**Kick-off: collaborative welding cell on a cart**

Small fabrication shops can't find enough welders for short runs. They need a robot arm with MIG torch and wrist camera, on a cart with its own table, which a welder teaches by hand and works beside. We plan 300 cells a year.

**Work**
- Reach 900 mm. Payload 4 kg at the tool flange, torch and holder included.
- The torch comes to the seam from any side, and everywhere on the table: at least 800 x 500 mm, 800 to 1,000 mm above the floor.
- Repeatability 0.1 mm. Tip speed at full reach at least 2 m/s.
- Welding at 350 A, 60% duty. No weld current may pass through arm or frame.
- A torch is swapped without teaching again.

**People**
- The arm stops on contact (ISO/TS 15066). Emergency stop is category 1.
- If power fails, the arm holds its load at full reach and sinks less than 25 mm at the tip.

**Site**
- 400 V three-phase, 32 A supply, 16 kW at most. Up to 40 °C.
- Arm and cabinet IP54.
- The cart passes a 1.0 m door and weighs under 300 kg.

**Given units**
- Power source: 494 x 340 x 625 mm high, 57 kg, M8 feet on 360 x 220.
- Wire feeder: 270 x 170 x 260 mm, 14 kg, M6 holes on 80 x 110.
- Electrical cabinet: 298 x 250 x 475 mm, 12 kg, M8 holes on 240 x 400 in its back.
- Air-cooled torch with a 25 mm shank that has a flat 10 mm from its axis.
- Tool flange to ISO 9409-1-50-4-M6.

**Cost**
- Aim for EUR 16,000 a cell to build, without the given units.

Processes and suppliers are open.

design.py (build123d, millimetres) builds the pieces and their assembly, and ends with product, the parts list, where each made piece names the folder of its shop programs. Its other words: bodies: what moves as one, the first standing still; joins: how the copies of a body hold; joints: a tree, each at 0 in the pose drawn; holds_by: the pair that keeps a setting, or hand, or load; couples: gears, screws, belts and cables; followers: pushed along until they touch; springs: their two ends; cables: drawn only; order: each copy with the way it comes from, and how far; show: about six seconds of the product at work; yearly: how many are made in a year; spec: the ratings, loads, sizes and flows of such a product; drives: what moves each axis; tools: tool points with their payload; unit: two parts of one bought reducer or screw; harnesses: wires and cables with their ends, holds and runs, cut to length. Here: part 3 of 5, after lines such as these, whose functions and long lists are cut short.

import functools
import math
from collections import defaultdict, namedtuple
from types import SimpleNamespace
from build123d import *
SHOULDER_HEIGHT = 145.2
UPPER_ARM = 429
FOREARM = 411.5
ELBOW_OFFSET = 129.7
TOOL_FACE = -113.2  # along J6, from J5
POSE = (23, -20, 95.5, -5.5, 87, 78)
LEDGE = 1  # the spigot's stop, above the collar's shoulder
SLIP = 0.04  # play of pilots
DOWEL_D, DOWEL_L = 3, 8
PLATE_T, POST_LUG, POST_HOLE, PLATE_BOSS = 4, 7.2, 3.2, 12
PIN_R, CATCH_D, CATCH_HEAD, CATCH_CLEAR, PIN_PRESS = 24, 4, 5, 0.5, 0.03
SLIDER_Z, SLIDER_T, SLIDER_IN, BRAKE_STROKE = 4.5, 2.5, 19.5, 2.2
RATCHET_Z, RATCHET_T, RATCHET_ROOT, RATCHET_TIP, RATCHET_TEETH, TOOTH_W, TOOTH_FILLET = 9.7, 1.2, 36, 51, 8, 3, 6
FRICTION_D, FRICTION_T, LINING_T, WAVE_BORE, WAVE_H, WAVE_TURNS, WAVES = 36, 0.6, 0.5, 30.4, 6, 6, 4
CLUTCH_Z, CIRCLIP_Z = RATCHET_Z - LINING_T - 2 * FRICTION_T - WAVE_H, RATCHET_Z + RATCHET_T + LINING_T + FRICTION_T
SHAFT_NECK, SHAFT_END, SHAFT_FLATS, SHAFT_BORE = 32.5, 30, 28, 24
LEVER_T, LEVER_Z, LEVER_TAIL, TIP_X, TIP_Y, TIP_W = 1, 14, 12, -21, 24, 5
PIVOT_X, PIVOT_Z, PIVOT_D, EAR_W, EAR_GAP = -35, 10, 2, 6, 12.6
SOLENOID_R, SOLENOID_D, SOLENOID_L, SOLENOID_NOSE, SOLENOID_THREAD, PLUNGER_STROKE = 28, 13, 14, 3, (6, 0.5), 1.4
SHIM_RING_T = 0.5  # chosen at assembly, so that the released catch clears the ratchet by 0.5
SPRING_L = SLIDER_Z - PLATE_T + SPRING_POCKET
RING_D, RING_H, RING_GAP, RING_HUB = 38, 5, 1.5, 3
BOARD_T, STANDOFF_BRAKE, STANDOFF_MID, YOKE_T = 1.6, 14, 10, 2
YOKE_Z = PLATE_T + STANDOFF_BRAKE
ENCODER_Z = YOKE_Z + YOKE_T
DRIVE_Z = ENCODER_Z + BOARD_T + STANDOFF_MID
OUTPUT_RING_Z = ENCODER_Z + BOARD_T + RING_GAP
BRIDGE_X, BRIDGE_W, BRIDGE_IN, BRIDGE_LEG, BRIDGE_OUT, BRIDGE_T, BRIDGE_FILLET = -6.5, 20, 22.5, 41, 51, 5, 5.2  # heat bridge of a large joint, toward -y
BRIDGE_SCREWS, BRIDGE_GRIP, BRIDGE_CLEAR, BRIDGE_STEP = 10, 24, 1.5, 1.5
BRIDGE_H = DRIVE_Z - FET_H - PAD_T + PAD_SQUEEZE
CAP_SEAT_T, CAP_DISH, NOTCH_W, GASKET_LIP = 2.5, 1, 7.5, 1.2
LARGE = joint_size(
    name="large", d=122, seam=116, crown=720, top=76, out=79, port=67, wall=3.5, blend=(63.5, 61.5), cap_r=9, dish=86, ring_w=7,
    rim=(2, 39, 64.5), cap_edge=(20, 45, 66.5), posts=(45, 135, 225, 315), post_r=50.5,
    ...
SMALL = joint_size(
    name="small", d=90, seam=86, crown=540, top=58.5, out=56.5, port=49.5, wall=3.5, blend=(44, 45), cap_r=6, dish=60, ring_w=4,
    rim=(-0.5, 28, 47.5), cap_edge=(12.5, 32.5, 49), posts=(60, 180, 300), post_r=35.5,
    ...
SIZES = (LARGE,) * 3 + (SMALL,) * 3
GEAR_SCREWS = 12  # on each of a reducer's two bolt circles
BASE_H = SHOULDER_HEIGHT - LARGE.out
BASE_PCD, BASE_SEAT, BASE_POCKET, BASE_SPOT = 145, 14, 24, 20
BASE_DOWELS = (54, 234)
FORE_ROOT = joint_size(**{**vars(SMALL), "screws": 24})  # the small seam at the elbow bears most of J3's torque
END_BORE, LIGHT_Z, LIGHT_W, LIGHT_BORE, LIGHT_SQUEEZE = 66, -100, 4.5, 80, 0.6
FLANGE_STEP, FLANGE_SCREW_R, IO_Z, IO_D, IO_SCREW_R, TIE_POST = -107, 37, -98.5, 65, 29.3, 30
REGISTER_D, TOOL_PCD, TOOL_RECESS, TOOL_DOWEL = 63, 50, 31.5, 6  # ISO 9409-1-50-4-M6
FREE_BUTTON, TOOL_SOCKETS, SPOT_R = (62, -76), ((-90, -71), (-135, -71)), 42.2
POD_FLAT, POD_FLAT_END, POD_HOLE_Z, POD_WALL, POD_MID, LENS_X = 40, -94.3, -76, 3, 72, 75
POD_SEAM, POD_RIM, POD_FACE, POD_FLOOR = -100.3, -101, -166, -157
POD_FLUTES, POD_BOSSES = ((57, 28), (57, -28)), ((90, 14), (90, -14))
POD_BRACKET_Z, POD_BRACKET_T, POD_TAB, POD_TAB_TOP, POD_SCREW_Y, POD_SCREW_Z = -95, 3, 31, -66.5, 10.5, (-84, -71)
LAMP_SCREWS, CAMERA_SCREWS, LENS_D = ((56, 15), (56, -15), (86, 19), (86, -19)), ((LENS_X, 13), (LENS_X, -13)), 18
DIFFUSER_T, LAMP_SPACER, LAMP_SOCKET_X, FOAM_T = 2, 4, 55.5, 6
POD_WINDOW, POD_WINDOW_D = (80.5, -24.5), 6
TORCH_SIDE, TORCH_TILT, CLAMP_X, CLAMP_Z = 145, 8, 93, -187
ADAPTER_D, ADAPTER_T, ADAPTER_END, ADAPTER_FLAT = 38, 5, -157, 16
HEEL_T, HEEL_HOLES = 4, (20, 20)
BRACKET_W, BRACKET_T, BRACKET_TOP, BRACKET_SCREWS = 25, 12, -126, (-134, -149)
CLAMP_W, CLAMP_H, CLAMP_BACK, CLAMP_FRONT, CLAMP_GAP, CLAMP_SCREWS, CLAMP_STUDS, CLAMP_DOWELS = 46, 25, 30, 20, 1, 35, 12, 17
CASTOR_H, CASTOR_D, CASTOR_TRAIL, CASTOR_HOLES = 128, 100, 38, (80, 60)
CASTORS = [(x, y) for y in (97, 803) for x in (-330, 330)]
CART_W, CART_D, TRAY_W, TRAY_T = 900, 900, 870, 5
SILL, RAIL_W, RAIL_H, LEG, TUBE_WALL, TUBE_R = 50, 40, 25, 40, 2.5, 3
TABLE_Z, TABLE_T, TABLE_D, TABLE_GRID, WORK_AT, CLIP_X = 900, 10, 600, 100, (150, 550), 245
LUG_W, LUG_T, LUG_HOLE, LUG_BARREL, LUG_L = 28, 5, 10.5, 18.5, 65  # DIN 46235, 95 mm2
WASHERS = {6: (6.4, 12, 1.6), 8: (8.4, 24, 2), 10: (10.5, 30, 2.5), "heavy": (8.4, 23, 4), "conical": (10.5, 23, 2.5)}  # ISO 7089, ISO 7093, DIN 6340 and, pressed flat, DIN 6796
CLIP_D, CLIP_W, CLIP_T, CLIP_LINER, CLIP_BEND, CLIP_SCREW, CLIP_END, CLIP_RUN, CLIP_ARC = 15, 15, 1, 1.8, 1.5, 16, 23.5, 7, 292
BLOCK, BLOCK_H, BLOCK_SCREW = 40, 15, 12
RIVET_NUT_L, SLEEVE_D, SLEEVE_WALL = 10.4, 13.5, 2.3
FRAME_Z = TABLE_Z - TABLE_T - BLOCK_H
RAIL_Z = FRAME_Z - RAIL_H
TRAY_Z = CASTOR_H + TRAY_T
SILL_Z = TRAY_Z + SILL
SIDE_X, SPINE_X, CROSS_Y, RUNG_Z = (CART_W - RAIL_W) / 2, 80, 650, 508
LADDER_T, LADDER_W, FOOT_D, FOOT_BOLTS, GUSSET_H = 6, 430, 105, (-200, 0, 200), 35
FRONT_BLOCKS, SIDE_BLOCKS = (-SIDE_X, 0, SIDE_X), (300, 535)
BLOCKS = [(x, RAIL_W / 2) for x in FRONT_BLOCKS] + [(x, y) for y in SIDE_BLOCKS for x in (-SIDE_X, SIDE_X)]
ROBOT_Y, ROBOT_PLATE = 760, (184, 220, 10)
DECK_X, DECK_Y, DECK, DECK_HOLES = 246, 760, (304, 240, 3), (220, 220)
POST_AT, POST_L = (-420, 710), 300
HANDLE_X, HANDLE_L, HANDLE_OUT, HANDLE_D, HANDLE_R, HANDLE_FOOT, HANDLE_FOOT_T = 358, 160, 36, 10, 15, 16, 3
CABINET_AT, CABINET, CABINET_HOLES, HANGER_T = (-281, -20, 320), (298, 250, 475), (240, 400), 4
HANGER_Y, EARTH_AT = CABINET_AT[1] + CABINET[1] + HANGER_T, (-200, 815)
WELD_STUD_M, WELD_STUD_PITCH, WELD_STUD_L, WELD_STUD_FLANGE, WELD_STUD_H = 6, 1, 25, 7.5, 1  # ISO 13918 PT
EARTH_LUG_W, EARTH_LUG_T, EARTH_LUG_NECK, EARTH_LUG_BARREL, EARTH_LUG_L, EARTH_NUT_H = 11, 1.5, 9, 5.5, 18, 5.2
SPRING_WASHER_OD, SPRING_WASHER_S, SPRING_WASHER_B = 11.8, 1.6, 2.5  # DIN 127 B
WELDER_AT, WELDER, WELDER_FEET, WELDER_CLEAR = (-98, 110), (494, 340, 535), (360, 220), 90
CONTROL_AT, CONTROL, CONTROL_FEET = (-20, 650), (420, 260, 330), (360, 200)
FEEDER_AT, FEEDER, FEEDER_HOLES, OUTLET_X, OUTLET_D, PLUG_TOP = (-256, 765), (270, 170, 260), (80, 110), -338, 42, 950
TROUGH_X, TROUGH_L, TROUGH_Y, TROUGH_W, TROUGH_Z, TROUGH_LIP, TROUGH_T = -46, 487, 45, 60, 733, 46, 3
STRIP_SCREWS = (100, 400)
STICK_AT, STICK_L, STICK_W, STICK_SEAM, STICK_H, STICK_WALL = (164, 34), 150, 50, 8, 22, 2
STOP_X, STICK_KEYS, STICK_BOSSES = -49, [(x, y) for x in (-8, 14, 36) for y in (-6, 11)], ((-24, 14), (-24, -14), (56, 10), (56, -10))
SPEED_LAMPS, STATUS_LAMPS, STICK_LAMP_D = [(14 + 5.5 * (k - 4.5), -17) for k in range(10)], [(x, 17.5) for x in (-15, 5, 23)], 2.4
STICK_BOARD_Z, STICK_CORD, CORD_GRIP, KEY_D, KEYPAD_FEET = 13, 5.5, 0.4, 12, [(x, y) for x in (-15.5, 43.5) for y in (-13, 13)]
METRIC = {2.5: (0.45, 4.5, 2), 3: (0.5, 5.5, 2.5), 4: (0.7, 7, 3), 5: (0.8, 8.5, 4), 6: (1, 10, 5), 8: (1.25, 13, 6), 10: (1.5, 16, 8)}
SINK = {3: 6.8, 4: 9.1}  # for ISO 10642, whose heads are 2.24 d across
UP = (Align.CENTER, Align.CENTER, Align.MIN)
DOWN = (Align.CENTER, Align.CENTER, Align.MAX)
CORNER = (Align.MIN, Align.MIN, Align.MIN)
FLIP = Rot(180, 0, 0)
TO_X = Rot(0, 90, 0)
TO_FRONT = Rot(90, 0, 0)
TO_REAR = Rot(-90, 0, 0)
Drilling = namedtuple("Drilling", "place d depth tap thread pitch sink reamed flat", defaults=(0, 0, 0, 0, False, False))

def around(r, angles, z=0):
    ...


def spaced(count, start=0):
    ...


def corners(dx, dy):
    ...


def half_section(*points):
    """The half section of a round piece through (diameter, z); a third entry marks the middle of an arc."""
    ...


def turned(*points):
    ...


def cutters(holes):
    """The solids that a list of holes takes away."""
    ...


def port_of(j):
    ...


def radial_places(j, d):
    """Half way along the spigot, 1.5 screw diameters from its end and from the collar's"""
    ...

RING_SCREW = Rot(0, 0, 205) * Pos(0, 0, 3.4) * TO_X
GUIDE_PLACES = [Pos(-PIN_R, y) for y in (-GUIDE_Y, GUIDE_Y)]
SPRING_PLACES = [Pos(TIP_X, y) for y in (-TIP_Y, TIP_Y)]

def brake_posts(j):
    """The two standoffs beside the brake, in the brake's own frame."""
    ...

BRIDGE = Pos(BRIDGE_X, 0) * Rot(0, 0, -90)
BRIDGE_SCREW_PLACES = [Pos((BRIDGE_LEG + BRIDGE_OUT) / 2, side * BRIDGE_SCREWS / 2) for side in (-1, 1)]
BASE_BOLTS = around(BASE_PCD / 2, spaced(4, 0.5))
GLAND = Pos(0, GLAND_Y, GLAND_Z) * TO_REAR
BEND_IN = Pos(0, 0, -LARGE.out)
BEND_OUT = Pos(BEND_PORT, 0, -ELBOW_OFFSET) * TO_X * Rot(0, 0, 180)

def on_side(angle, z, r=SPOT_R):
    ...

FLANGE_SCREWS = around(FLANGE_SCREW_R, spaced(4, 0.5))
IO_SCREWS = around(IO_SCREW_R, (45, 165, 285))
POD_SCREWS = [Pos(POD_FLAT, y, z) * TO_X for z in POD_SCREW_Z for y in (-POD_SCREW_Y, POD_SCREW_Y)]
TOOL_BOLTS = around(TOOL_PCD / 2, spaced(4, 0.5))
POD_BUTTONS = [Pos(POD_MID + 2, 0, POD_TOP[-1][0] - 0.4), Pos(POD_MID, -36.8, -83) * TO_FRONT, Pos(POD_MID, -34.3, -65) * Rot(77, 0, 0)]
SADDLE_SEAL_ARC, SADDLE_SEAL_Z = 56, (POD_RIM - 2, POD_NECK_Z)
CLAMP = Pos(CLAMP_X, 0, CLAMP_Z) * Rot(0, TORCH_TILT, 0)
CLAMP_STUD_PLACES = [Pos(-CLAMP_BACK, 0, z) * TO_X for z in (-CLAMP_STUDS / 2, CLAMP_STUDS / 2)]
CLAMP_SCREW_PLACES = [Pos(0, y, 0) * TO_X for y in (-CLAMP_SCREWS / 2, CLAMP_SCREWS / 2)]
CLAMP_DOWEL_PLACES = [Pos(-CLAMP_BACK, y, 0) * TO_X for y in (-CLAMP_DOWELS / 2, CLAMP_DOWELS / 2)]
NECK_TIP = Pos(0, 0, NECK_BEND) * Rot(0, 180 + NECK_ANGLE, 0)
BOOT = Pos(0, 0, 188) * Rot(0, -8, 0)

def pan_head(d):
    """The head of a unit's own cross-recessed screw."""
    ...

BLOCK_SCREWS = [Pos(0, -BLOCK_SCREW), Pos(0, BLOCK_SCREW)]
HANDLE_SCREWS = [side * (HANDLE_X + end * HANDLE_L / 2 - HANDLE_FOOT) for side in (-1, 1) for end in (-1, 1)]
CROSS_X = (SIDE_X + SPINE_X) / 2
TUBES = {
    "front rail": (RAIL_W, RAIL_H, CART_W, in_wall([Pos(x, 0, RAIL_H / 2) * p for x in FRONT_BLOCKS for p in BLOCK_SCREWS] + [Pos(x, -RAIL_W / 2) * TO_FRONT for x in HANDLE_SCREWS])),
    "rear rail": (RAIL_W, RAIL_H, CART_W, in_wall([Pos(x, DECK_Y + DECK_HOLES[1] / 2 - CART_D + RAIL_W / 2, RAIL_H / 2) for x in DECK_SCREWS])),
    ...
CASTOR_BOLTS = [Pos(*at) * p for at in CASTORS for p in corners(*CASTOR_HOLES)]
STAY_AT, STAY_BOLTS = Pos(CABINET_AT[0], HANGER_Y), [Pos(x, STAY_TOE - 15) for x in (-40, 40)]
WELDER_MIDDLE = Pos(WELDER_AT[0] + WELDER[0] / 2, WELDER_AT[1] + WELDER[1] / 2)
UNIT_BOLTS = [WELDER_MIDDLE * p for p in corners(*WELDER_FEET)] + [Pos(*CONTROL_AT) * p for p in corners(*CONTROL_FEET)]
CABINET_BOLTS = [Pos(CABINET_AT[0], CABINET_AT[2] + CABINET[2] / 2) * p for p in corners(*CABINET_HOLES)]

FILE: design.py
WELDER_FRONT = ((466, 0), (472, 309), (422, WELDER[2]))


def make_welder_case():
    w, d, h = WELDER
    with BuildPart() as case:
        with BuildSketch(Plane.XZ):
            Polygon((0, 0), *WELDER_FRONT, (0, h), align=None)
        extrude(amount=-d)
        with Locations((w / 2, 0, 151), (w / 2, d, 151)):  # seam of the side panels
            Box(w, 2, 2, mode=Mode.SUBTRACT)
        with BuildSketch(Plane.YZ.offset(412)):  # louvres, pressed inward below a slit
            with Locations((0, 231)):
                with GridLocations(0, 12, 1, 10):
                    Polygon((0, -5), (4, 0), (5, 0), (9, -5), (20, -5), (20, 4.5), (0, 4.5), align=None)
        extrude(amount=29, both=True, mode=Mode.SUBTRACT)
        with Locations((0, 0, 146), (0, d, 146)):  # the bead along it
            Box(WELDER_FRONT[0][0], 3, 8, align=(Align.MIN, Align.CENTER, Align.CENTER))
        add([Pos(x, 0, z) * TO_FRONT * pan_head(10) for x, z in ((126, 294), (368, 294), (126, 159), (350, 159), (366, 10), (458, 283), (457, 130))])  # panel screws
    return case.part


def make_welder_foot():
    with BuildPart() as foot:
        revolve(half_section((0, 16), (8, 16), (8, 0), (36, 0), (36, 12), (24, 20), (24, WELDER_CLEAR - 10), (36, WELDER_CLEAR), (0, WELDER_CLEAR)), Axis.Z)
    return foot.part


def make_welder_front():
    w, d, h = WELDER
    with BuildPart() as front:
        with BuildSketch(Plane.XZ):
            Polygon((w - 4, 0), (w, h), *reversed(WELDER_FRONT), align=None)
        extrude(amount=-d)
        with Locations([Pos(w - 3, y, 450) * TO_X for y in (40, 110)]):  # dials
            Cylinder(18, 18, align=UP)
        with Locations([(w - 2, d / 2, z) for z in range(190, 340, 15)]):  # air outlet
            Box(12, d - 80, 6, mode=Mode.SUBTRACT)
    return front.part


def unit_box(size, feet, m, r=6):
    """A closed case with four tapped holes in its underside."""
    with BuildPart() as case:
        Box(*size, align=UP)
        fillet(case.edges().filter_by(Axis.Z), r)
        with Locations(corners(*feet)):
            Cylinder(m / 2, 2 * m, align=UP, mode=Mode.SUBTRACT)
    return case.part


def make_control_box():
    return unit_box(CONTROL, CONTROL_FEET, 8)


def make_wire_feeder():
    with BuildPart() as feeder:
        add(unit_box(FEEDER, FEEDER_HOLES, 6, 15))
        with Locations((OUTLET_X - FEEDER_AT[0], 0)):
            Cylinder(12, 14, align=UP, mode=Mode.SUBTRACT)
    return feeder.part


def make_power_strip():
    with BuildPart() as strip:
        with BuildSketch(Plane.XZ):
            Polygon((40, 0), (TROUGH_L + 2, 0), (TROUGH_L + 2, 10), (TROUGH_L + 30, 10), (TROUGH_L + 44, -2), (TROUGH_L + 44, 36), (TROUGH_L + 6, 78), (TROUGH_L + 6, 106), (110, 106),
                    (110, 60), (40, 60), align=None)
        extrude(amount=TROUGH_W / 2 - 6, both=True)
        with Locations([(x, 0) for x in STRIP_SCREWS]):
            Cylinder(2.5, 12, align=UP, mode=Mode.SUBTRACT)
    return strip.part


def make_cable_gland():
    with BuildPart() as gland:
        revolve(half_section((0, -9), (20, -9), (20, 0), (21.2, 0), (21.2, 19), (24, 19), (21, 24.5, "arc"), (14, 27), (0, 27)), Axis.Z)
        for z, h in ((0, 6.5), (9, 10)):
            with BuildSketch(Plane.XY.offset(z)):
                RegularPolygon(12.5, 6, major_radius=False)
            extrude(amount=h)
        Hole(5)
    return gland.part


# ======== Control stick

STICK_OUTLET = Pos(-STICK_L / 2, 0, STICK_SEAM + 6) * Rot(0, -90, 0)


def stick_half(z, inset, r):
    """From the seam to z, with draft, and rounded there."""
    with BuildPart() as half:
        with BuildSketch(Plane.XY.offset(STICK_SEAM)):
            SlotOverall(STICK_L - 2 * inset, STICK_W - 2 * inset)
        extrude(amount=z - STICK_SEAM, taper=2)
        fillet(half.faces().sort_by(Axis.Z)[-1 if z > STICK_SEAM else 0].edges(), r - inset)
    return half.part


def stick_top_room():
    z = STICK_H - STICK_WALL
    with BuildPart() as room:
        add(stick_half(z, STICK_WALL, 4))
        with Locations([(x, y, STICK_BOARD_Z + BOARD_T) for x, y in STICK_BOSSES]):
            Cone(2.3, 2.5, 7, align=UP, mode=Mode.SUBTRACT)
            Cylinder(0.9, 5.6, align=UP)
        for spots, d in ((STICK_KEYS, KEY_D + 0.6), ([(STOP_X, 0)], 16.2), (SPEED_LAMPS + STATUS_LAMPS, STICK_LAMP_D)):
            with Locations([(x, y, z) for x, y in spots]):
                Cylinder(d / 2, STICK_WALL, align=UP)
    return room.part


def stick_top_holes():
    return [Drilling(STICK_OUTLET, STICK_CORD + 3, 4)]


def make_stick_top():
    with BuildPart() as shell:
        add(stick_half(STICK_H, 0, 4))
        add(stick_top_room(), mode=Mode.SUBTRACT)
        add(cutters(stick_top_holes()), mode=Mode.SUBTRACT)
    return shell.part


def stick_wells():
    return [Pos(x, y) * turned((0, -1), (5.2, -1), (4.8, STICK_BOARD_Z - 3), (2.5, STICK_BOARD_Z - 3), (2.5, STICK_BOARD_Z), (0, STICK_BOARD_Z)) for x, y in STICK_BOSSES]


def stick_posts():
    return [Pos(x, y) * turned((0, 1), (8.2, 1), (7.6, STICK_BOARD_Z), (0, STICK_BOARD_Z)) for x, y in STICK_BOSSES]


def make_stick_bottom():
    with BuildPart() as shell:
        add(stick_half(0, 0, 6))
        add(stick_half(STICK_WALL, STICK_WALL, 6), mode=Mode.SUBTRACT)
        add(stick_posts())
        add(stick_wells(), mode=Mode.SUBTRACT)
    return shell.part


def make_stick_board():
    with BuildPart() as board:
        with BuildSketch():
            with Locations((17, 0)):
                RectangleRounded(94, 40, 8)
            with Locations(*STICK_BOSSES):
                Circle(1.25, mode=Mode.SUBTRACT)
        extrude(amount=BOARD_T)
    return board.part


def make_stick_keypad():
    """A mat with six keys, and a stud for each lamp to shine through."""
    with BuildPart() as mat:
        with BuildSketch():
            with Locations((14, 0)):
                RectangleRounded(64, 40, 3)
        extrude(amount=-1)
        with Locations(STICK_KEYS):
            Cone(KEY_D / 2, KEY_D / 2 - 0.1, STICK_WALL + 0.6, align=UP)
            Cone(1.4, 1.5, 3.5, align=DOWN)
        with Locations(KEYPAD_FEET):  # it stands on the board
            Cone(1.4, 1.5, STICK_H - STICK_WALL - STICK_BOARD_Z - BOARD_T, align=DOWN)
        with Locations(SPEED_LAMPS + STATUS_LAMPS):
            Cylinder(STICK_LAMP_D / 2, STICK_WALL, align=UP)
    return mat.part


STOP_DEPTH = 12.6


def make_stop_body():
    with BuildPart() as body:
        revolve(half_section((0, -STOP_DEPTH), (16, -STOP_DEPTH), (16, 0), (40, 0), (40, 1.5), (28, 5), (24, 9), (0, 9)), Axis.Z)
    return body.part


def make_stop_head():
    with BuildPart() as head:
        revolve(half_section((0, 9), (20, 9), (20, 11), (29, 11), (29, 21), (16, 23.4, "arc"), (0, 24)), Axis.Z)
    return head.part


def make_cord_bush():
    with BuildPart() as bush:
        revolve(half_section((STICK_CORD - CORD_GRIP, -4), (STICK_CORD + 3, -4), (STICK_CORD + 4.4, -2.6), (STICK_CORD + 3, -2.6), (STICK_CORD + 3, 0), (STICK_CORD + 5, 0),
                             (STICK_CORD + 2, 8), (STICK_CORD - CORD_GRIP, 8)), Axis.Z)
    return bush.part


# ======== What lies on the table

def make_weld_sample():
    with BuildPart() as sample:
        with BuildSketch(Plane.XZ):
            Rectangle(193, 59, align=(Align.CENTER, Align.MIN))
            with Locations((5, 4)):  # the arch
                Rectangle(100, 23, align=(Align.CENTER, Align.MIN), mode=Mode.SUBTRACT)
            fillet(vertices().group_by(Axis.Y)[2], 21)
        extrude(amount=-4)
        Box(193, 45, 4, align=(Align.CENTER, Align.MIN, Align.MIN))
        with Locations([Pos(x, 0, 11) * TO_FRONT for x in (-89, 89)]):
            Cone(5, 3.5, 3, align=UP)
    return sample.part


TABLET_LEAN = Rot(0, -29, 0)
TABLET_LEAD, FERRITE_L, FERRITE_W = 4, 36, 16


def make_tablet():
    """On its folded cover, with the screen toward +x."""
    with BuildPart() as tablet:
        with Locations(TABLET_LEAN):
            Box(9, 290, 214, align=CORNER)
        fillet(tablet.edges().filter_by(lambda e: e.length < 10), 6)
        with BuildSketch(Plane.XZ.offset(-95)):
            Polygon((1, 0), (-47, 87), (-86, 0), align=None)
            offset(amount=-3, mode=Mode.SUBTRACT)
        extrude(amount=-130)
    return tablet.part


def make_flat_box(length, width, height):
    with BuildPart() as box:
        Box(length, width, height, align=UP)
        fillet(box.edges().filter_by(Axis.Z), 4)
    return box.part


def make_clear_case():
    length, width, height = 160, 150, 18
    with BuildPart() as case:
        for less, z0, z1 in ((0, 0, 8), (2, 8, 9), (0, 9, height)):  # tray, seam, lid
            add(Pos(0, 0, z0) * make_flat_box(length - less, width - less, z1 - z0))
        add(Pos(0, 0, height - 1) * make_flat_box(length - 14, width - 14, 1), mode=Mode.SUBTRACT)
        with BuildSketch(Plane.XY.offset(6)):  # the tab that it hangs by
            with Locations((0, width / 2 + 8)):
                Trapezoid(70, 20, 50)
                SlotOverall(30, 6, mode=Mode.SUBTRACT)
        extrude(amount=2)
    return case.part


def make_coiled_lead():
    with BuildPart() as coil:
        with BuildSketch(Plane.XZ):
            with Locations((72.5, 2.5), (67, 2.5), (70, 7.2), (74.5, 9)):
                Circle(3)
        revolve(axis=Axis.Z)
        split(bisect_by=Plane.XY)
    return coil.part


def make_ferrite():
    with BuildPart() as ferrite:
        Box(FERRITE_L, FERRITE_W, FERRITE_W)
        fillet(ferrite.edges(), 4)
        Cylinder(TABLET_LEAD / 2, FERRITE_L, rotation=(0, 90, 0), mode=Mode.SUBTRACT)
    return ferrite.part


def make_tape_roll():
    with BuildPart() as roll:
        Cylinder(30, 19, align=UP)
        Hole(17)
    return roll.part


# ======== Standard parts

def keyed(profile, key, top, depth):
    with BuildPart() as screw:
        revolve(half_section(*profile), Axis.Z)
        with BuildSketch(Plane.XY.offset(top)):
            RegularPolygon(key / 2, 6, major_radius=False)
        extrude(amount=-depth, mode=Mode.SUBTRACT)
    return screw.part


def shank(m, length):
    return [(0, -length), (0.8 * m, -length), (m, 0.1 * m - length)]


def make_cap_screw(m, length):
    _, head, key = METRIC[m]
    return keyed([*shank(m, length), (m, 0), (head, 0), (head, 0.9 * m), (head - 0.2 * m, m), (0, m)], key, m, 0.55 * m)


def make_countersunk_screw(m, length):
    return keyed([*shank(m, length), (m, -0.62 * m), (2.24 * m, 0), (0, 0)], {3: 2, 4: 2.5, 5: 3}[m], 0, 0.44 * m)


def make_button_screw(m, length):
    return keyed([*shank(m, length), (m, 0), (1.9 * m, 0), (1.9 * m, 0.08 * m), (1.4 * m, 0.38 * m, "arc"), (0.76 * m, 0.55 * m), (0, 0.55 * m)], 3, 0.55 * m, 0.33 * m)


def make_set_screw(m, length):
    return keyed([*shank(m, length), (m, 0), (0, 0)], 0.45 * m, 0, 0.6 * m)

def make_weld_stud_stud():
    with BuildPart() as stud:
        Cylinder(WELD_STUD_FLANGE / 2, WELD_STUD_H, align=UP)
        chamfer(stud.edges().group_by(Axis.Z)[-1], 0.25 * WELD_STUD_H)
        Cylinder(WELD_STUD_M / 2 - 0.33 * WELD_STUD_PITCH, 2, align=UP)  # plain neck, where the rolled thread runs out
        with Locations((0, 0, 2)):
            Cylinder(WELD_STUD_M / 2, WELD_STUD_L - 2, align=UP)
        chamfer(stud.edges().group_by(Axis.Z)[-1], 0.6 * WELD_STUD_PITCH)
    return stud.part


def make_spring_washer_washer():
    with BuildPart() as washer:
        Cylinder(SPRING_WASHER_OD / 2, SPRING_WASHER_S, align=UP)
        Cylinder(SPRING_WASHER_OD / 2 - SPRING_WASHER_B, 3 * SPRING_WASHER_S, mode=Mode.SUBTRACT)
        with Locations(Location((SPRING_WASHER_OD / 2, 0, SPRING_WASHER_S / 2), (30, 0, 0))):  # the slanting split
            Box(SPRING_WASHER_OD / 2, 0.12 * SPRING_WASHER_B + 0.1, 4 * SPRING_WASHER_S, mode=Mode.SUBTRACT)
    return washer.part


def make_rivet_nut():
    """As set in a tube's wall."""
    with BuildPart() as nut:
        revolve(half_section((5, -RIVET_NUT_L), (6.9, -RIVET_NUT_L), (6.9, -TUBE_WALL - 1.3), (9.4, -TUBE_WALL - 1.3), (9.4, -TUBE_WALL), (7, -TUBE_WALL), (7, -0.45), (7.9, 0),
                             (5.6, 0), (5.6, 5.5 - RIVET_NUT_L), (5, 5.5 - RIVET_NUT_L)), Axis.Z)
    return nut.part


def make_tapping_screw(d, length):
    with BuildPart() as screw:
        revolve(half_section((0, -length), (0.2 * d, -length), (d, 0.8 * d - length), (d, 0), (1.9 * d, 0), (1.9 * d, 0.48 * d), (1.25 * d, 0.83 * d), (0, 0.83 * d)), Axis.Z)
        with Locations(around(0, (0, 90), 0.83 * d)):
            Box(d, 0.25 * d, 0.9 * d, mode=Mode.SUBTRACT)
    return screw.part


def make_nut(m, flats, height):
    with BuildPart() as nut:
        with BuildSketch():
            RegularPolygon(flats / 2, 6, major_radius=False)
            Circle(m / 2, mode=Mode.SUBTRACT)
        extrude(amount=height)
    return nut.part


def make_standoff(length, stud=6, m=3):
    with BuildPart() as standoff:
        with BuildSketch():
            RegularPolygon(2.5, 6, major_radius=False, rotation=30)
        extrude(amount=length)
        Cylinder(m / 2, stud, align=DOWN)
        with Locations((0, 0, length)):
            Cylinder(m / 2, 7, align=DOWN, mode=Mode.SUBTRACT)
    return standoff.part


def make_washer(bore, outer, t):
    with BuildPart() as washer:
        Cylinder(outer / 2, t, align=UP)
        fillet(washer.edges().sort_by(Axis.Z)[-1], 0.2 * t)
        Hole(bore / 2)
    return washer.part


def make_dowel(d, length):
    with BuildPart() as pin:
        Cylinder(d / 2, length, align=UP)
        chamfer(pin.edges().filter_by(GeomType.CIRCLE), 0.1 * d)
    return pin.part


def make_spacer():
    with BuildPart() as spacer:
        Cylinder(2.25, LAMP_SPACER, align=UP)
        Hole(1.2)
    return spacer.part


# ======== Where each copy stands, what it moves with, and the order of assembly

def ahead(place, x=0, y=0, z=1):
    return [round(v, 6) for v in (place * Pos(x, y, z)).position - place.position]


def spot(place, x=0, y=0, z=0):
    return [round(v, 4) for v in (place * Pos(x, y, z)).position]


FOOT = Pos(0, ROBOT_Y, FRAME_Z + ROBOT_PLATE[2])
H1 = FOOT * Pos(0, 0, SHOULDER_HEIGHT) * Rot(0, 0, 180 + POSE[0])
H2 = H1 * port_of(LARGE) * Pos(0, 0, LARGE.out) * Rot(0, 0, 180 - POSE[1])
H3 = H2 * Pos(UPPER_ARM, 0, 0) * Rot(0, 0, 180)
ELBOW = H3 * Rot(0, 0, 180 - POSE[2])
H4 = ELBOW * Pos(FOREARM, 0, -ELBOW_OFFSET) * Rot(0, 180, 0)
WRIST_STEP = Pos(0, 0, -SMALL.out) * port_of(SMALL).inverse()
H5 = H4 * Rot(0, 0, 180 + POSE[3]) * WRIST_STEP
H6 = H5 * Rot(0, 0, 180 - POSE[4]) * WRIST_STEP
TOOL = H6 * Rot(0, 0, 180 - POSE[5])
HOLDER = TOOL * Rot(0, 0, TORCH_SIDE)
TORCH = HOLDER * CLAMP
STICK = Pos(*STICK_AT, TABLE_Z)
TABLET = Pos(340, 282, TABLE_Z) * Rot(0, 0, 17)
FERRITE = Pos(398, 255, TABLE_Z + FERRITE_W / 2) * Rot(0, 0, 40)
CHARGER = Pos(175, 730, FRAME_Z + DECK[2]) * Rot(0, 0, 60)
WORK_STUD = Pos(*WORK_AT, TABLE_Z - TABLE_T) * FLIP
WORK_CLIP = WORK_STUD * Pos(CLIP_X - WORK_AT[0], 0) * Rot(0, 0, -90)
EARTH_STUD = Pos(EARTH_AT[0], HANGER_Y, EARTH_AT[1]) * TO_REAR
HOUSINGS = (H1, H2, H3, H4, H5, H6)
PORTS = [h * port_of(j) for h, j in zip(HOUSINGS, SIZES)]
OUTPUTS = (FOOT * Pos(0, 0, BASE_H), PORTS[0], ELBOW * BEND_IN, PORTS[4], PORTS[5], TOOL * Pos(0, 0, -SMALL.out))
LINKS = ("cart", "shoulder", "upper arm", "forearm", "wrist 1", "wrist 2", "tool")
HOUSING_LINKS = (*LINKS[1:3], *LINKS[2:6])  # J1 and J2 ride on their outputs
OUTPUT_LINKS = (*LINKS[:2], *LINKS[3:])

# Every screw and standoff in metal of arm and torch holder goes in with medium thread locker, which the joins leave out
PLACES, BODIES, JOINS, ORDER, MODULES = defaultdict(list), defaultdict(list, cart=[]), [], [], []


def stand(name, body, place):
    PLACES[name].append(place)
    BODIES[body].append(f"{name}-{len(PLACES[name])}")
    return BODIES[body][-1]


def fit(steps, name, body, *places, way=None, travel=40, join=None):
    """Copies come in along their own z unless a way is given; those that come the same way share a step."""
    copies, ways = [], defaultdict(list)
    for place in places:
        copies.append(stand(name, body, place))
        ways[tuple(way or ahead(place))].append(copies[-1])
        if join:
            JOINS.extend([copies[-1], other, join[-1]] for other in join[:-1])
    steps.extend({"put": some, "from": list(w), "travel": travel} for w, some in ways.items())
    return copies if len(copies) > 1 else copies[0]


def bring(steps, name, aside, way, travel):
    steps += [{"group": name, "steps": aside}, {"put": ["@" + name], "from": way, "travel": travel}]


def fit_cart():
    s, up, down, along_y, upright = ORDER, [0, 0, 1], [0, 0, -1], Rot(0, 0, 90), TO_X
    ends = (Pos(), Pos(0, CART_D) * Rot(0, 0, 180))
    rail_z = RAIL_Z + RAIL_H / 2
    tray = fit(s, "Tray", "cart", Pos(0, 0, CASTOR_H))
    sills = fit(s, "End sill", "cart", *[e * Pos(0, SILL / 2, TRAY_Z + SILL / 2) for e in ends], join=(tray, "weld"))  # MAG stitch welds
    fit(s, "Side sill", "cart", *[Pos(x * (TRAY_W - SILL) / 2, CART_D / 2, TRAY_Z + SILL / 2) * along_y for x in (-1, 1)], travel=70, join=(tray, *sills, "weld"))
    for end, sill in zip(ends, sills):
        fit(s, "Sill sleeve", "cart", *[end * Pos(x, SILL / 2, TRAY_Z) for x in FOOT_BOLTS], travel=60, join=(sill, "weld"))
    f = []
    front = fit(f, "Front rail", "cart", Pos(0, RAIL_W / 2, rail_z))
    sides = fit(f, "Side rail", "cart", *[Pos(x, CART_D / 2, rail_z) * along_y for x in (-SIDE_X, SIDE_X)], join=(front, "weld"))
    spines = fit(f, "Spine rail", "cart", *[Pos(x, CART_D / 2, rail_z) * along_y for x in (-SPINE_X, SPINE_X)], join=(front, "weld"))
    rear = fit(f, "Rear rail", "cart", Pos(0, CART_D - RAIL_W / 2, rail_z), join=(*sides, *spines, "weld"))
    for x, side, spine in zip((-CROSS_X, CROSS_X), sides, spines):
        fit(f, "Cross rail", "cart", Pos(x, CROSS_Y, rail_z) * Rot(0, 0, 180 * (x < 0)), join=(side, spine, "weld"))
    plate = fit(f, "Robot plate", "cart", Pos(0, ROBOT_Y, FRAME_Z), join=(*spines, "weld"))
    post = fit(f, "Post", "cart", Pos(*POST_AT, FRAME_Z + POST_L / 2) * upright, way=up, join=(sides[0], "weld"))
    for end, rail in zip(ends, (front, rear)):
        head = fit(f, "Head plate", "cart", end * Pos(0, RAIL_W / 2, RAIL_Z - LADDER_T), way=down, join=(rail, "weld"))
        legs = fit(f, "Leg", "cart", *[end * Pos(x, LEG / 2, (RAIL_Z + SILL_Z) / 2) * upright for x in (-SPINE_X, SPINE_X)], way=down, join=(head, "weld"))
        fit(f, "Rung", "cart", end * Pos(0, LEG / 2, RUNG_Z), way=ahead(end, 0, -1, 0), travel=60, join=(*legs, "weld"))
        for side, leg in zip((-1, 1), legs):
            fit(f, "Gusset", "cart", end * Pos(side * (SPINE_X + LEG / 2), TUBE_R + LADDER_T * (side > 0), RAIL_Z - LADDER_T) * Rot(0, 0, 90 - 90 * side) * TO_FRONT,
                way=ahead(end, 0, -1, 0), join=(head, leg, "weld"))
        fit(f, "Foot plate", "cart", end * Pos(0, 0, SILL_Z), way=down, join=(*legs, "weld"))
    hanger = Pos(0, HANGER_Y) * TO_FRONT
    back = fit(f, "Cabinet hanger", "cart", hanger, way=down, join=(sides[0], spines[0], "weld"))
    fit(f, "Earth stud", "cart", EARTH_STUD, join=(back, "weld"))
    trough = Pos(TROUGH_X, TROUGH_Y, TROUGH_Z)
    fit(f, "Trough", "cart", trough, way=down, join=(sides[1], spines[1], "weld"))
    for at in CASTORS:
        place = Pos(*at, CASTOR_H)
        s.append({"put": [stand("Castor fork", "cart", place), stand("Castor wheel", "cart", Pos(at[0] - CASTOR_TRAIL, at[1], CASTOR_D / 2) * TO_FRONT)], "from": down, "travel": 20})
    fit(s, "Screw M8x16", "cart", *[p * Pos(0, 0, TRAY_Z) for p in CASTOR_BOLTS])
    fit(s, "Nut M8", "cart", *[p * Pos(0, 0, CASTOR_H - 3) * FLIP for p in CASTOR_BOLTS], travel=10)
    fit(s, "Cabinet stay", "cart", STAY_AT * Pos(0, 0, TRAY_Z), travel=60)
    fit(s, "Screw M8x20", "cart", *[STAY_AT * p * Pos(0, 0, TRAY_Z + HANGER_T) for p in STAY_BOLTS])
    fit(s, "Nut M8", "cart", *[STAY_AT * p * Pos(0, 0, CASTOR_H) * FLIP for p in STAY_BOLTS])
    control = Pos(*CONTROL_AT, TRAY_Z)
    fit(s, "Control box", "cart", control, travel=80)
    welder = Pos(*WELDER_AT, TRAY_Z + WELDER_CLEAR)
    feet = [stand("Welder foot", "cart", WELDER_MIDDLE * p * Pos(0, 0, TRAY_Z)) for p in corners(*WELDER_FEET)]
    s.append({"put": [stand("Welder case", "cart", welder), stand("Welder front", "cart", welder), *feet], "from": up, "travel": 80})
    fit(s, "Screw M8x16", "cart", *[p * Pos(0, 0, CASTOR_H) * FLIP for p in UNIT_BOLTS])
    for name in ("Front rail", "Rear rail", "Side rail", "Cross rail"):
        for k, place in enumerate(PLACES[name], 1):
            fit(f, "Rivet nut", "cart", *[place * h.place for h in TUBES[name.lower()][3]], travel=20, join=(f"{name}-{k}", "stake"))
    fit(f, "Rail plug", "cart", *[Pos(x * CART_W / 2, RAIL_W / 2, rail_z) * Rot(0, 90 * x, 0) for x in (-1, 1)], join=(front, "press"))
    fit(f, "Rail plug", "cart", *[Pos(x * CART_W / 2, CART_D - RAIL_W / 2, rail_z) * Rot(0, 90 * x, 0) for x in (-1, 1)], join=(rear, "press"))
    fit(f, "Post plug", "cart", Pos(*POST_AT, FRAME_Z + POST_L), join=(post, "press"))
    fit(f, "Power strip", "cart", trough * Pos(0, TROUGH_W / 2, TROUGH_T), way=[1, 0, 0], travel=500)
    fit(f, "Screw M5x12", "cart", *[trough * Pos(x, TROUGH_W / 2) * FLIP for x in STRIP_SCREWS])
    bring(s, "frame", f, up, 700)
    for end, sill in zip(ends, sills):
        seats = [end * Pos(x, SILL / 2, SILL_Z + LADDER_T) for x in FOOT_BOLTS]
        fit(s, "Heavy washer M8", "cart", *seats)
        s.append({"put": [stand("Screw M8x80", "cart", p * Pos(0, 0, WASHERS["heavy"][2])) for p in seats], "path": [[0, 0, 90], ahead(end, 0, -100, 0)]})
        fit(s, "Nut M8", "cart", *[end * Pos(x, SILL / 2, CASTOR_H) * FLIP for x in FOOT_BOLTS])
        fit(s, "Sill plug", "cart", *[end * Pos(x * TRAY_W / 2, SILL / 2, TRAY_Z + SILL / 2) * Rot(0, 90 * x, 0) for x in (-1, 1)], join=(sill, "press"))
    cabinet = Pos(*CABINET_AT)
    s.append({"put": [stand("Cabinet", "cart", cabinet), stand("Cabinet latch", "cart", cabinet * Pos(-CABINET[0] / 2, 4, CABINET[2] / 2))], "from": [0, -1, 0], "travel": 300})
    fit(s, "Screw M8x16", "cart", *[hanger * p * FLIP for p in CABINET_BOLTS[2:]])
    fit(s, "Screw M8x20", "cart", *[hanger * p * Pos(0, 0, -HANGER_T) * FLIP for p in CABINET_BOLTS[:2]])
    z, washer, nut = 0, ("Washer M6", WASHERS[6][2]), ("Nut M6", EARTH_NUT_H)  # the large washer clears the stud's flange and lies on bare steel
    for name, height in (("Large washer M8", WASHERS[8][2]), washer, nut, washer, ("Earth lug", EARTH_LUG_T), washer, ("Lock washer", SPRING_WASHER_S), nut):
        fit(s, name, "cart", EARTH_STUD * Pos(0, 0, z) * Rot(0, 0, 90))
        z += height
    decks = (Pos(-DECK_X, DECK_Y, FRAME_Z), Pos(DECK_X, DECK_Y, FRAME_Z))
    feeder, g = Pos(*FEEDER_AT, FRAME_Z), []
    fit(g, "Deck plate", "cart", decks[0])
    drive = fit(g, "Wire feeder", "cart", feeder * FLIP)
    fit(g, "Screw M6x12", "cart", *[feeder * p * Pos(0, 0, DECK[2]) for p in corners(*FEEDER_HOLES)])
    bring(s, "feeder", g, up, 330)
    deck = fit(s, "Deck plate", "cart", decks[1])
    fit(s, "Button screw M5x16", "cart", *[d * p * Pos(0, 0, DECK[2]) for d in decks for p in corners(*DECK_HOLES)])
    fit(s, "Torch plug", "cart", Pos(OUTLET_X, FEEDER_AT[1], FRAME_Z))
    for side in (-1, 1):
        g, screws = [], [Pos(x, 0, rail_z) * TO_FRONT for x in HANDLE_SCREWS if x * side > 0]
        feet = fit(g, "Handle foot", "cart", *[p * Rot(0, 0, 90 - 90 * side) for p in screws])
        fit(g, "Handle", "cart", Pos(side * HANDLE_X, -HANDLE_FOOT_T, rail_z) * TO_FRONT, join=(*feet, "weld"))  # TIG
        bring(s, "left handle" if side < 0 else "right handle", g, [0, -1, 0], 40)
        fit(s, "Button screw M5x16", "cart", *[p * Pos(0, 0, HANDLE_FOOT_T) for p in screws], travel=18)
    blocks = [Pos(x, y, FRAME_Z) * Rot(0, 0, 90 * (y in SIDE_BLOCKS)) for x, y in BLOCKS]
    fit(s, "Table block", "cart", *blocks)
    fit(s, "Screw M5x16", "cart", *[block * p * Pos(0, 0, BLOCK_H - 9) for block in blocks for p in BLOCK_SCREWS])
    g, washers = [], WORK_STUD * Pos(0, 0, LUG_T)
    table = fit(g, "Table top", "cart", Pos(0, 0, TABLE_Z - TABLE_T))
    fit(g, "Work lug", "cart", WORK_STUD)
    fit(g, "Large washer M10", "cart", washers)
    fit(g, "Conical washer M10", "cart", washers * Pos(0, 0, WASHERS[10][2]))
    fit(g, "Screw M10x20", "cart", washers * Pos(0, 0, WASHERS[10][2] + WASHERS["conical"][2]))
    g.append({"put": [stand("Clip band", "cart", WORK_CLIP), stand("Clip liner", "cart", WORK_CLIP)], "from": down, "travel": 30})
    fit(g, "Screw M6x12", "cart", WORK_CLIP * Pos(CLIP_SCREW, 0, 2 * CLIP_T + 0.2))
    bring(s, "table", g, up, 60)
    fit(s, "Countersunk screw M5x20", "cart", *[Pos(*at, TABLE_Z) for at in BLOCKS])
    fit(s, "Dowel 6x12", "cart", *[FOOT * p for p in around(BASE_PCD / 2, BASE_DOWELS, -6)], join=(plate, "press"))
    fit(s, "Base", "cart", FOOT)
    fit(s, "Cable gland", "cart", FOOT * GLAND)
    fit(s, "Screw M10x25", "cart", *[FOOT * p * Pos(0, 0, BASE_SEAT) for p in BASE_BOLTS], travel=70)
    return table, deck


def fit_catch(m, steps):
    n, deck, s = m.name, m.brake, []
    plate = fit(s, f"Brake plate {m.size.name}", m.body, deck)
    m.springs = fit(s, "Brake spring", m.body, *[deck * p * Pos(0, 0, SLIDER_Z - SPRING_L) for p in SPRING_PLACES])
    g, slider = [], deck * Pos(0, 0, SLIDER_Z)
    m.slider = fit(g, "Sliding plate", f"{n} catch", slider)
    fit(g, "Guide bush", f"{n} catch", *[slider * p for p in GUIDE_PLACES], join=(m.slider, "press"))
    fit(g, "Catch pin", f"{n} catch", slider * Pos(-PIN_R, 0), join=(m.slider, "press"))
    bring(s, f"{n} slider", g, ahead(deck), 30)
    fit(s, "Guide pin", m.body, *[deck * p for p in GUIDE_PLACES], join=(plate, "press"))
    bring(steps, f"{n} catch", s, ahead(deck), 80)
    fit(steps, f"Standoff {STANDOFF_BRAKE}", m.body, *[deck * p * Pos(0, 0, PLATE_T) for p in brake_posts(m.size)], travel=70)


def fit_clutch(m, s, shaft):
    rotor = f"{m.name} rotor"

    def lined_ring(name, ring_z, lining_z):
        g = []
        ring = fit(g, "Friction ring", rotor, m.brake * Pos(0, 0, ring_z))
        lining = fit(g, "Brake lining", rotor, m.brake * Pos(0, 0, lining_z), way=ahead(m.brake, z=math.copysign(1, lining_z - ring_z)), join=(ring, "glue"))
        bring(s, f"{m.name} {name} lining", g, ahead(m.brake), 70)
        return lining

    fit(s, "Friction ring", rotor, m.brake * Pos(0, 0, CLUTCH_Z), travel=70)
    fit(s, f"Brake wave spring {m.size.name}", rotor, m.brake * Pos(0, 0, CLUTCH_Z + FRICTION_T), travel=70)
    m.lining = lined_ring("lower", RATCHET_Z - LINING_T - FRICTION_T, RATCHET_Z - LINING_T)
    m.ratchet = fit(s, "Ratchet", f"{m.name} ratchet", m.brake * Pos(0, 0, RATCHET_Z), travel=70)
    lined_ring("upper", CIRCLIP_Z - FRICTION_T, RATCHET_Z + RATCHET_T)
    fit(s, "Circlip", rotor, m.brake * Pos(0, 0, CIRCLIP_Z), travel=70, join=(shaft, "snap"))


def fit_yoke(m, steps):
    n, deck, s = m.name, m.brake, []
    yoke = fit(s, f"Solenoid yoke {m.size.name}", m.body, deck * Pos(0, 0, YOKE_Z))
    m.lever = fit(s, "Brake lever", f"{n} lever", deck * Pos(0, 0, LEVER_Z), way=ahead(deck, z=-1))
    fit(s, "Dowel 2x16", m.body, deck * Pos(PIVOT_X, 8, PIVOT_Z) * TO_FRONT, travel=20, join=(yoke, "press"))
    fit(s, "Shim", m.body, m.solenoid_at * Pos(0, 0, -SHIM_RING_T))
    m.solenoid, m.plunger = stand("Solenoid", m.body, m.solenoid_at), stand("Solenoid plunger", f"{n} plunger", m.solenoid_at)
    s.append({"put": [m.solenoid, m.plunger], "from": ahead(deck), "travel": 20})
    bring(steps, f"{n} yoke", s, ahead(deck), 70)


def fit_seam_dowel(steps, j, body, place, piece):
    fit(steps, "Dowel 3x8", body, place * Pos(j.dowel_r, 0, LEDGE - DOWEL_L / 2), join=(piece, "press"))


def close_seam(j, body, place, band="Lip band", finish=""):
    """Ring and band cover the screws. The band is a closed ring, stretched on over the joint"""
    fit(ORDER, f"Countersunk screw M{j.m}x{j.radial_screw}", body, *[place * p for p in radial_places(j, j.collar_d - SINK[j.m] + 2.24 * j.m)], travel=j.radial_screw + 2)
    ORDER.append({"put": [stand(f"Seam ring {j.name}{finish}", body, place)], "in_place": "opened"})
    ORDER.append({"put": [stand(f"{band} {j.name}", body, place * Pos(0, 0, j.ring_w))], "in_place": "opened"})
    return ORDER[-1]["put"][0]


def fit_module(k):
    """One joint, built on the bench."""
    j, at, n, body, out = SIZES[k], HOUSINGS[k], f"J{k + 1}", HOUSING_LINKS[k], OUTPUT_LINKS[k]
    size, rotor, output, turn = j.name, f"{n} rotor", OUTPUTS[k] * Pos(0, 0, j.out), at * Rot(0, 0, j.brake_at - 180)
    front, deck, s, g, c, f = ahead(at, z=-1), at * Pos(0, 0, j.deck), [], [], [], []
    m = SimpleNamespace(name=n, size=j, at=at, body=body, brake=turn * Pos(0, 0, j.deck), solenoid_at=deck * around(SOLENOID_R, [j.brake_at], ENCODER_Z + SHIM_RING_T)[0])

    def bearing(steps, z, seat):
        steps.append({"put": [stand(f"Bearing inner ring {size}", rotor, at * Pos(0, 0, z)), stand(f"Bearing outer ring {size}", seat, at * Pos(0, 0, z))], "from": front, "travel": 40})
        JOINS.append([steps[-1]["put"][0], m.wave, "press"])

    m.housing = fit(s, f"Housing {size}", body, at)
    m.stator = fit(s, f"Stator {size}", body, at * Pos(0, 0, j.stack_z), way=front, travel=90, join=(m.housing, "glue"))
    splines, m.wave = [stand(f"Flexspline {size}", body, at), stand(f"Circular spline {size}", out, output)], stand(f"Wave generator {size}", rotor, at)
    m.spline = splines[out == LINKS[k + 1]]
    g.append({"put": [*splines, m.wave]})
    fit(g, f"Cover seal {size}", body, at * Pos(0, 0, j.seat - j.cover_t - 0.4 * j.cord))
    cover = fit(c, f"Bearing cover {size}", body, at)
    bearing(c, j.rear_bearing, body)
    fit(c, f"Bearing retainer {size}", body, at * Pos(0, 0, j.retainer), way=front, join=(cover, "snap"))
    bring(g, f"{n} cover", c, ahead(at), 40)  # pressed on by the bearing's inner ring
    shaft = fit(g, f"Motor shaft {size}", rotor, turn, join=(m.wave, "press"))
    m.rotor = fit(g, f"Rotor {size}", rotor, at * Pos(0, 0, j.stack_z + j.stack / 2), travel=70, join=(shaft, "glue"))
    bring(s, f"{n} gear", g, front, 110)
    fit(s, f"Screw M{j.m}x{j.long_screw}", body, *[at * p * FLIP for p in around(j.gear_pcd / 2, spaced(GEAR_SCREWS, 0.5), j.gear_z)], travel=45)
    bearing(s, j.front_bearing, out)
    fit(s, f"Flange seal {size}", out, at * Pos(0, 0, j.face + 0.4 * j.cord), way=front)
    flange = fit(f, f"Output flange {size}", out, output)
    tube = fit(f, f"Cable tube {size}", out, output, way=front, travel=130, join=(flange, "press"))
    fit(f, f"Wave washer {size}", out, at * Pos(0, 0, j.front_bearing - j.wave[2]), travel=130)
    bring(s, f"{n} output", f, front, 130)
    fit(s, f"Screw M{j.m}x{j.out_screw}", out, *[output * p * FLIP for p in around(j.output_pcd / 2, spaced(GEAR_SCREWS), LEDGE - j.out + j.m)])
    fit_catch(m, s)
    fit_clutch(m, s, shaft)
    motor_ring = deck * Pos(0, 0, ENCODER_Z - RING_GAP) * FLIP
    fit(s, "Motor encoder ring", rotor, motor_ring, way=ahead(at), travel=70)
    fit(s, "Set screw M2x3", rotor, motor_ring * RING_SCREW * Pos(0, 0, (SHAFT_END - SLIP) / 2 + 3), travel=12)
    fit_yoke(m, s)
    fit(s, f"Standoff {ENCODER_Z}", body, *[deck * p for p in around(j.post_r, [a for a in j.posts if abs(a - j.brake_at) > 90])], travel=70)
    m.encoder = fit(s, f"Encoder board {size}", body, deck * Pos(0, 0, ENCODER_Z), travel=70)
    fit(s, f"Output encoder ring {size}", out, deck * Pos(0, 0, OUTPUT_RING_Z), travel=60)
    fit(s, "Set screw M2x3", out, deck * Pos(0, 0, OUTPUT_RING_Z) * RING_SCREW * Pos(0, 0, (j.tube[0] - 0.5) / 2 + 3), travel=60)
    fit(s, f"Wire guard {size}", out, deck * Pos(0, 0, OUTPUT_RING_Z + RING_H), travel=60, join=(tube, "snap"))
    if j is LARGE:
        bridge = fit(s, "Heat bridge", body, deck * BRIDGE, travel=60)  # on thermal paste
        fit(s, "Screw M3x30", body, *[deck * BRIDGE * p * Pos(0, 0, BRIDGE_GRIP) for p in BRIDGE_SCREW_PLACES])
        fit(s, "Gap pad", body, deck * BRIDGE * Pos(BRIDGE_IN + BRIDGE_W / 2, 0, BRIDGE_H), join=(bridge, "glue"))  # self-adhesive
    fit(s, f"Standoff {STANDOFF_MID}", body, *[deck * p for p in around(j.post_r, j.posts, ENCODER_Z + BOARD_T)], travel=60)
    m.board = fit(s, f"Drive board {size}", body, deck * Pos(0, 0, DRIVE_Z), travel=60)
    m.last = fit(s, f"Standoff {j.cap_post}", body, *[deck * p for p in around(j.post_r, j.posts, DRIVE_Z + BOARD_T)])[-1]
    fit_seam_dowel(s, j, body, PORTS[k], m.housing)
    bring(ORDER, n, s, ahead(at) if k < 2 else ahead(at, -1, 0, 0), 30)
    m.band = close_seam(j, *((out, OUTPUTS[k]) if k < 2 else (body, PORTS[k])), *(("Band", " grey") if k in (2, 3) else ()))
    MODULES.append(m)


def fit_arm():
    fit_seam_dowel(ORDER, LARGE, "cart", OUTPUTS[0], "Base-1")
    fit_module(0)
    fit_module(1)
    fit(ORDER, "Upper arm", "upper arm", PORTS[1])
    close_seam(LARGE, "upper arm", PORTS[1], "Band", " grey")
    fit_module(2)
    s = []
    bend = fit(s, "Elbow bend", "forearm", ELBOW)
    fit_seam_dowel(s, LARGE, "forearm", OUTPUTS[2], bend)
    fit_seam_dowel(s, SMALL, "forearm", ELBOW * BEND_OUT, bend)
    bring(ORDER, "elbow", s, ahead(H3, z=-1), 30)
    close_seam(LARGE, "forearm", OUTPUTS[2])
    fit(ORDER, "Forearm", "forearm", ELBOW * BEND_OUT)
    close_seam(FORE_ROOT, "forearm", ELBOW * BEND_OUT, "Band")
    for k in (3, 4, 5):
        fit_module(k)


def fit_end_module():
    s = o = []
    p, down = [], ahead(TOOL, z=-1)
    module = fit(s, "End module", "tool", TOOL)
    fit_seam_dowel(s, SMALL, "tool", OUTPUTS[5], module)
    fit(s, "Push button", "tool", TOOL * on_side(*FREE_BUTTON))
    fit(s, "Tool socket", "tool", *[TOOL * on_side(*at) for at in TOOL_SOCKETS])
    fit(s, "Light ring", "tool", TOOL * Pos(0, 0, LIGHT_Z - LIGHT_SQUEEZE / 2), way=down)
    s = []
    flange = fit(s, "Tool flange", "tool", TOOL)
    fit(s, "IO board", "tool", TOOL * Pos(0, 0, IO_Z))
    fit(s, "Screw M2.5x5", "tool", *[TOOL * q * Pos(0, 0, IO_Z + BOARD_T) for q in IO_SCREWS[::2]])
    fit(s, "Tie post", "tool", TOOL * IO_SCREWS[1] * Pos(0, 0, IO_Z + BOARD_T))
    bring(o, "tool flange", s, down, 40)
    fit(o, "Screw M4x12", "tool", *[TOOL * q * Pos(0, 0, FLANGE_STEP + 3) * FLIP for q in FLANGE_SCREWS])
    fit(o, "Saddle seal", "tool", TOOL * Rot(0, 0, -SADDLE_SEAL_ARC / 2), way=ahead(TOOL, 1, 0, 0), join=(module, "glue"))  # self-adhesive
    fit(o, "Pod bracket", "tool", TOOL * Pos(0, 0, POD_BRACKET_Z), way=ahead(TOOL, 1, 0, 0))
    fit(o, "Screw M3x8", "tool", *[TOOL * q * Pos(0, 0, POD_BRACKET_T) for q in POD_SCREWS], travel=15)
    s = []
    fit(s, "Pod top", "tool", TOOL)
    fit(s, "Push button", "tool", *[TOOL * q for q in POD_BUTTONS])
    o += [{"group": "pod top", "steps": s}, {"put": ["@pod top"], "path": [ahead(TOOL, 0, 0, 9), ahead(TOOL, 3, 0, 0), ahead(TOOL, 0, 0, 40)]}]
    fit(o, "Tapping screw 2.9x9.5", "tool", *[TOOL * Pos(x, y, POD_BRACKET_Z) * FLIP for x, y in POD_BOSSES])
    camera, lamp_z = TOOL * Pos(LENS_X, 0, POD_FLOOR + POD_WALL), POD_FLOOR - BOARD_T
    shell = fit(p, "Pod bottom", "tool", TOOL)
    fit(p, "Pod seal", "tool", TOOL * Pos(0, 0, POD_RIM), join=(shell, "glue"))  # self-adhesive
    p.append({"put": [stand("Camera", "tool", camera), stand("Lens", "tool", camera)], "from": ahead(TOOL), "travel": 80})
    lamp = fit(p, "Lamp board", "tool", TOOL * Pos(0, 0, lamp_z), way=down)
    fit(p, "Screw M2.5x8", "tool", *[TOOL * Pos(x, y, lamp_z) * FLIP for x, y in CAMERA_SCREWS])
    fit(p, "Spacer", "tool", *[TOOL * Pos(x, y, lamp_z) * FLIP for x, y in LAMP_SCREWS])
    for name, x in (("Diffuser seal", 0), ("Lens seal", LENS_X)):
        fit(p, name, "tool", TOOL * Pos(x, 0, lamp_z - (LAMP_SPACER + FOAM_T) / 2), way=down, join=(lamp, "glue"))  # self-adhesive
    pane = fit(p, "Diffuser", "tool", TOOL * Pos(0, 0, lamp_z - LAMP_SPACER - DIFFUSER_T), way=down)
    fit(p, "Pod window", "tool", TOOL * Pos(*POD_WINDOW, lamp_z - LAMP_SPACER - DIFFUSER_T), way=down, join=(pane, "glue"))
    fit(p, "Tapping screw 2.2x13", "tool", *[TOOL * Pos(x, y, lamp_z - LAMP_SPACER - DIFFUSER_T) * FLIP for x, y in LAMP_SCREWS])
    bring(ORDER, "end module", o, down, 30)
    close_seam(SMALL, "tool", OUTPUTS[5])
    bring(ORDER, "pod bottom", p, down, 40)
    fit(ORDER, "Tapping screw 2.9x19", "tool", *[TOOL * Pos(x, y, POD_SEAM - 3) * FLIP for x, y in POD_FLUTES], travel=85)
    return flange

def fit_caps_and_torch(flange):
    o, down = ORDER, ahead(TOOL, z=-1)
    for m in MODULES:
        j = m.size
        fit(o, f"Cap gasket {j.name}", m.body, m.at, travel=80)
        fit(o, f"Cap {j.name}", m.body, m.at, travel=70)
        fit(o, "Screw M3x8", m.body, *[m.at * q for q in around(j.post_r, j.posts, j.cap_seat + CAP_SEAT_T)])
    fit(o, "Dowel 6x10", "tool", TOOL * Pos(TOOL_PCD / 2, 0, TOOL_FACE + 6) * FLIP, join=(flange, "press"))
    fit(o, "Torch adapter", "tool", TOOL, way=down)
    fit(o, "Screw M6x12", "tool", *[TOOL * q * Pos(0, 0, TOOL_FACE - ADAPTER_T) * FLIP for q in TOOL_BOLTS], travel=60)
    fit(o, "Heel plate", "tool", HOLDER * Pos(0, 0, ADAPTER_END) * FLIP)
    fit(o, "Screw M5x12", "tool", *[HOLDER * q * Pos(0, 0, ADAPTER_END - HEEL_T) * FLIP for q in corners(*HEEL_HOLES)])
    bracket = fit(o, "Torch bracket", "tool", HOLDER, way=ahead(HOLDER, 1, 0, 0))
    fit(o, "Screw M6x16", "tool", *[HOLDER * on_side(0, z, ADAPTER_FLAT + BRACKET_T - 6) for z in BRACKET_SCREWS])
    fit(o, "Dowel 3x8", "tool", *[TORCH * q * Pos(0, 0, -DOWEL_L / 2) for q in CLAMP_DOWEL_PLACES], join=(bracket, "press"))
    fit(o, "Clamp saddle", "tool", TORCH, way=ahead(TORCH, 1, 0, 0))
    fit(o, "Screw M5x16", "tool", *[TORCH * q * Pos(0, 0, 8) for q in CLAMP_STUD_PLACES])
    o.append({"put": [stand("Torch neck", "tool", TORCH), stand("Torch nozzle", "tool", TORCH * NECK_TIP), stand("Torch body", "tool", TORCH), stand("Torch boot", "tool", TORCH * BOOT)],
              "from": ahead(TORCH, 1, 0, 0), "travel": 60})
    fit(o, "Clamp cap", "tool", TORCH, way=ahead(TORCH, 1, 0, 0), join=("Torch neck-1", "clamp"))
    fit(o, "Screw M5x35", "tool", *[TORCH * q * Pos(0, 0, CLAMP_FRONT) for q in CLAMP_SCREW_PLACES])
    JOINS.extend([["Torch nozzle-1", "Torch neck-1", "press"], ["Torch boot-1", "Torch body-1", "press"], ["Lens-1", "Camera-1", "glue"]])


def fit_table_things(table, deck):
    s, stop, down = [], STICK * Pos(STOP_X, 0, STICK_H), [0, 0, -1]
    top = fit(s, "Stick top", "cart", STICK)
    s.append({"put": [stand("Stop button body", "cart", stop), stand("Stop button head", "cart", stop)], "from": [0, 0, 1], "travel": 30})
    fit(s, "Stop button nut", "cart", stop * Pos(0, 0, -STICK_WALL) * FLIP)
    fit(s, "Cord bush", "cart", STICK * STICK_OUTLET)
    fit(s, "Stick keypad", "cart", STICK * Pos(0, 0, STICK_H - STICK_WALL), way=down)
    fit(s, "Stick board", "cart", STICK * Pos(0, 0, STICK_BOARD_Z), way=down)
    fit(s, "Stick bottom", "cart", STICK, way=down, join=(table, "rests"))
    fit(s, "Tapping screw 2.2x9.5", "cart", *[STICK * Pos(x, y, STICK_BOARD_Z - 3) * FLIP for x, y in STICK_BOSSES])
    bring(ORDER, "stick", s, [0, 0, 1], 30)
    for name, x, y, turn in (("Weld sample", -70, 497, 0), ("Clear case", 17, 208, -2), ("Pad", 183, 200, -25), ("Coiled lead", 302, 160, 0),
                             ("Lead plug", 391, 122, -8), ("Tape roll", 300, 170, 0)):
        fit(ORDER, name, "cart", Pos(x, y, TABLE_Z) * Rot(0, 0, turn), join=(table, "rests"))
    fit(ORDER, "Tablet", "cart", TABLET, join=(table, "rests"))  # the user's own, which reaches the control box by radio
    fit(ORDER, "Ferrite", "cart", FERRITE, join=(table, "rests"))
    fit(ORDER, "Tablet supply", "cart", CHARGER, join=(deck, "rests"))


TABLE, DECK_PLATE = fit_cart()
fit_arm()
fit_caps_and_torch(fit_end_module())
fit_table_things(TABLE, DECK_PLATE)


# ======== Wiring

# Free lengths; with its ties cut and its plugs drawn under J6's cap, the bus lets the tool flange drop 25 to free the IO board's plugs
CUT = {"motor": 60, "encoders": 20, "brake": 29, "winding": 65, "bus": (265, 206, 435, 602, 180, 180, 166), "robot cable": 565, "in gland": 44,
       "port large": (28, 78, 54), "tube large": (22, 52, 68), "port small": (14, 26, 41), "tube small": (16, 30, 54), "tool": (47, 35), "camera": (175, 94),
       "free": 42, "digital": 48, "analogue": 47, "buttons": (28, 31, 30, 72), "pod": (98, 27, 62), "stick": (2900, 8, 55, 31)}


def way(place, *points):
    return [spot(place, *p) for p in points]


def last_of(name):
    return f"{name}-{len(PLACES[name])}"


def plug(board, number, **more):
    return {"board": board, "ref": f"J{number}", **more}


def end(copy, by, place, **more):
    """The wires leave along the place's z, in a row along its y."""
    return {**({"on": copy} if copy else {}), "by": by, "at": spot(place), "along" if by == "strip" else "out": ahead(place), "row": ahead(place, 0, 1, 0), **more}


def hold(kind, copy, place):
    return {kind: copy, "at": spot(place), "along": ahead(place)}


def lead(name, after, first, second, run, holds=None, cover=None, **content):
    return {"name": name, **({"after": after} if after else {}), "ends": {"a": first, "b": second}, "holds": holds or {},
            "runs": [{"via": ["a", *run, "b"], **({"cover": cover} if cover else {})}], **content}


def pin_to_pin(nets, size, colours, amps):
    return [[net, f"a.{k}", f"b.{k}", f"{size} {colour}", amps] for k, (net, colour) in enumerate(zip(nets, colours), 1)]


WELD_WIRE, WELD_AMPS = "95 mm2 silicone black", 270  # 350 A at 60% duty
COLOURS = ["red", "black", "white", "yellow", "green", "blue", "orange", "violet"]
TO_LEFT = Rot(0, -90, 0)


def board_top(m):
    return m.at * Pos(0, 0, m.size.deck + DRIVE_Z + BOARD_T)
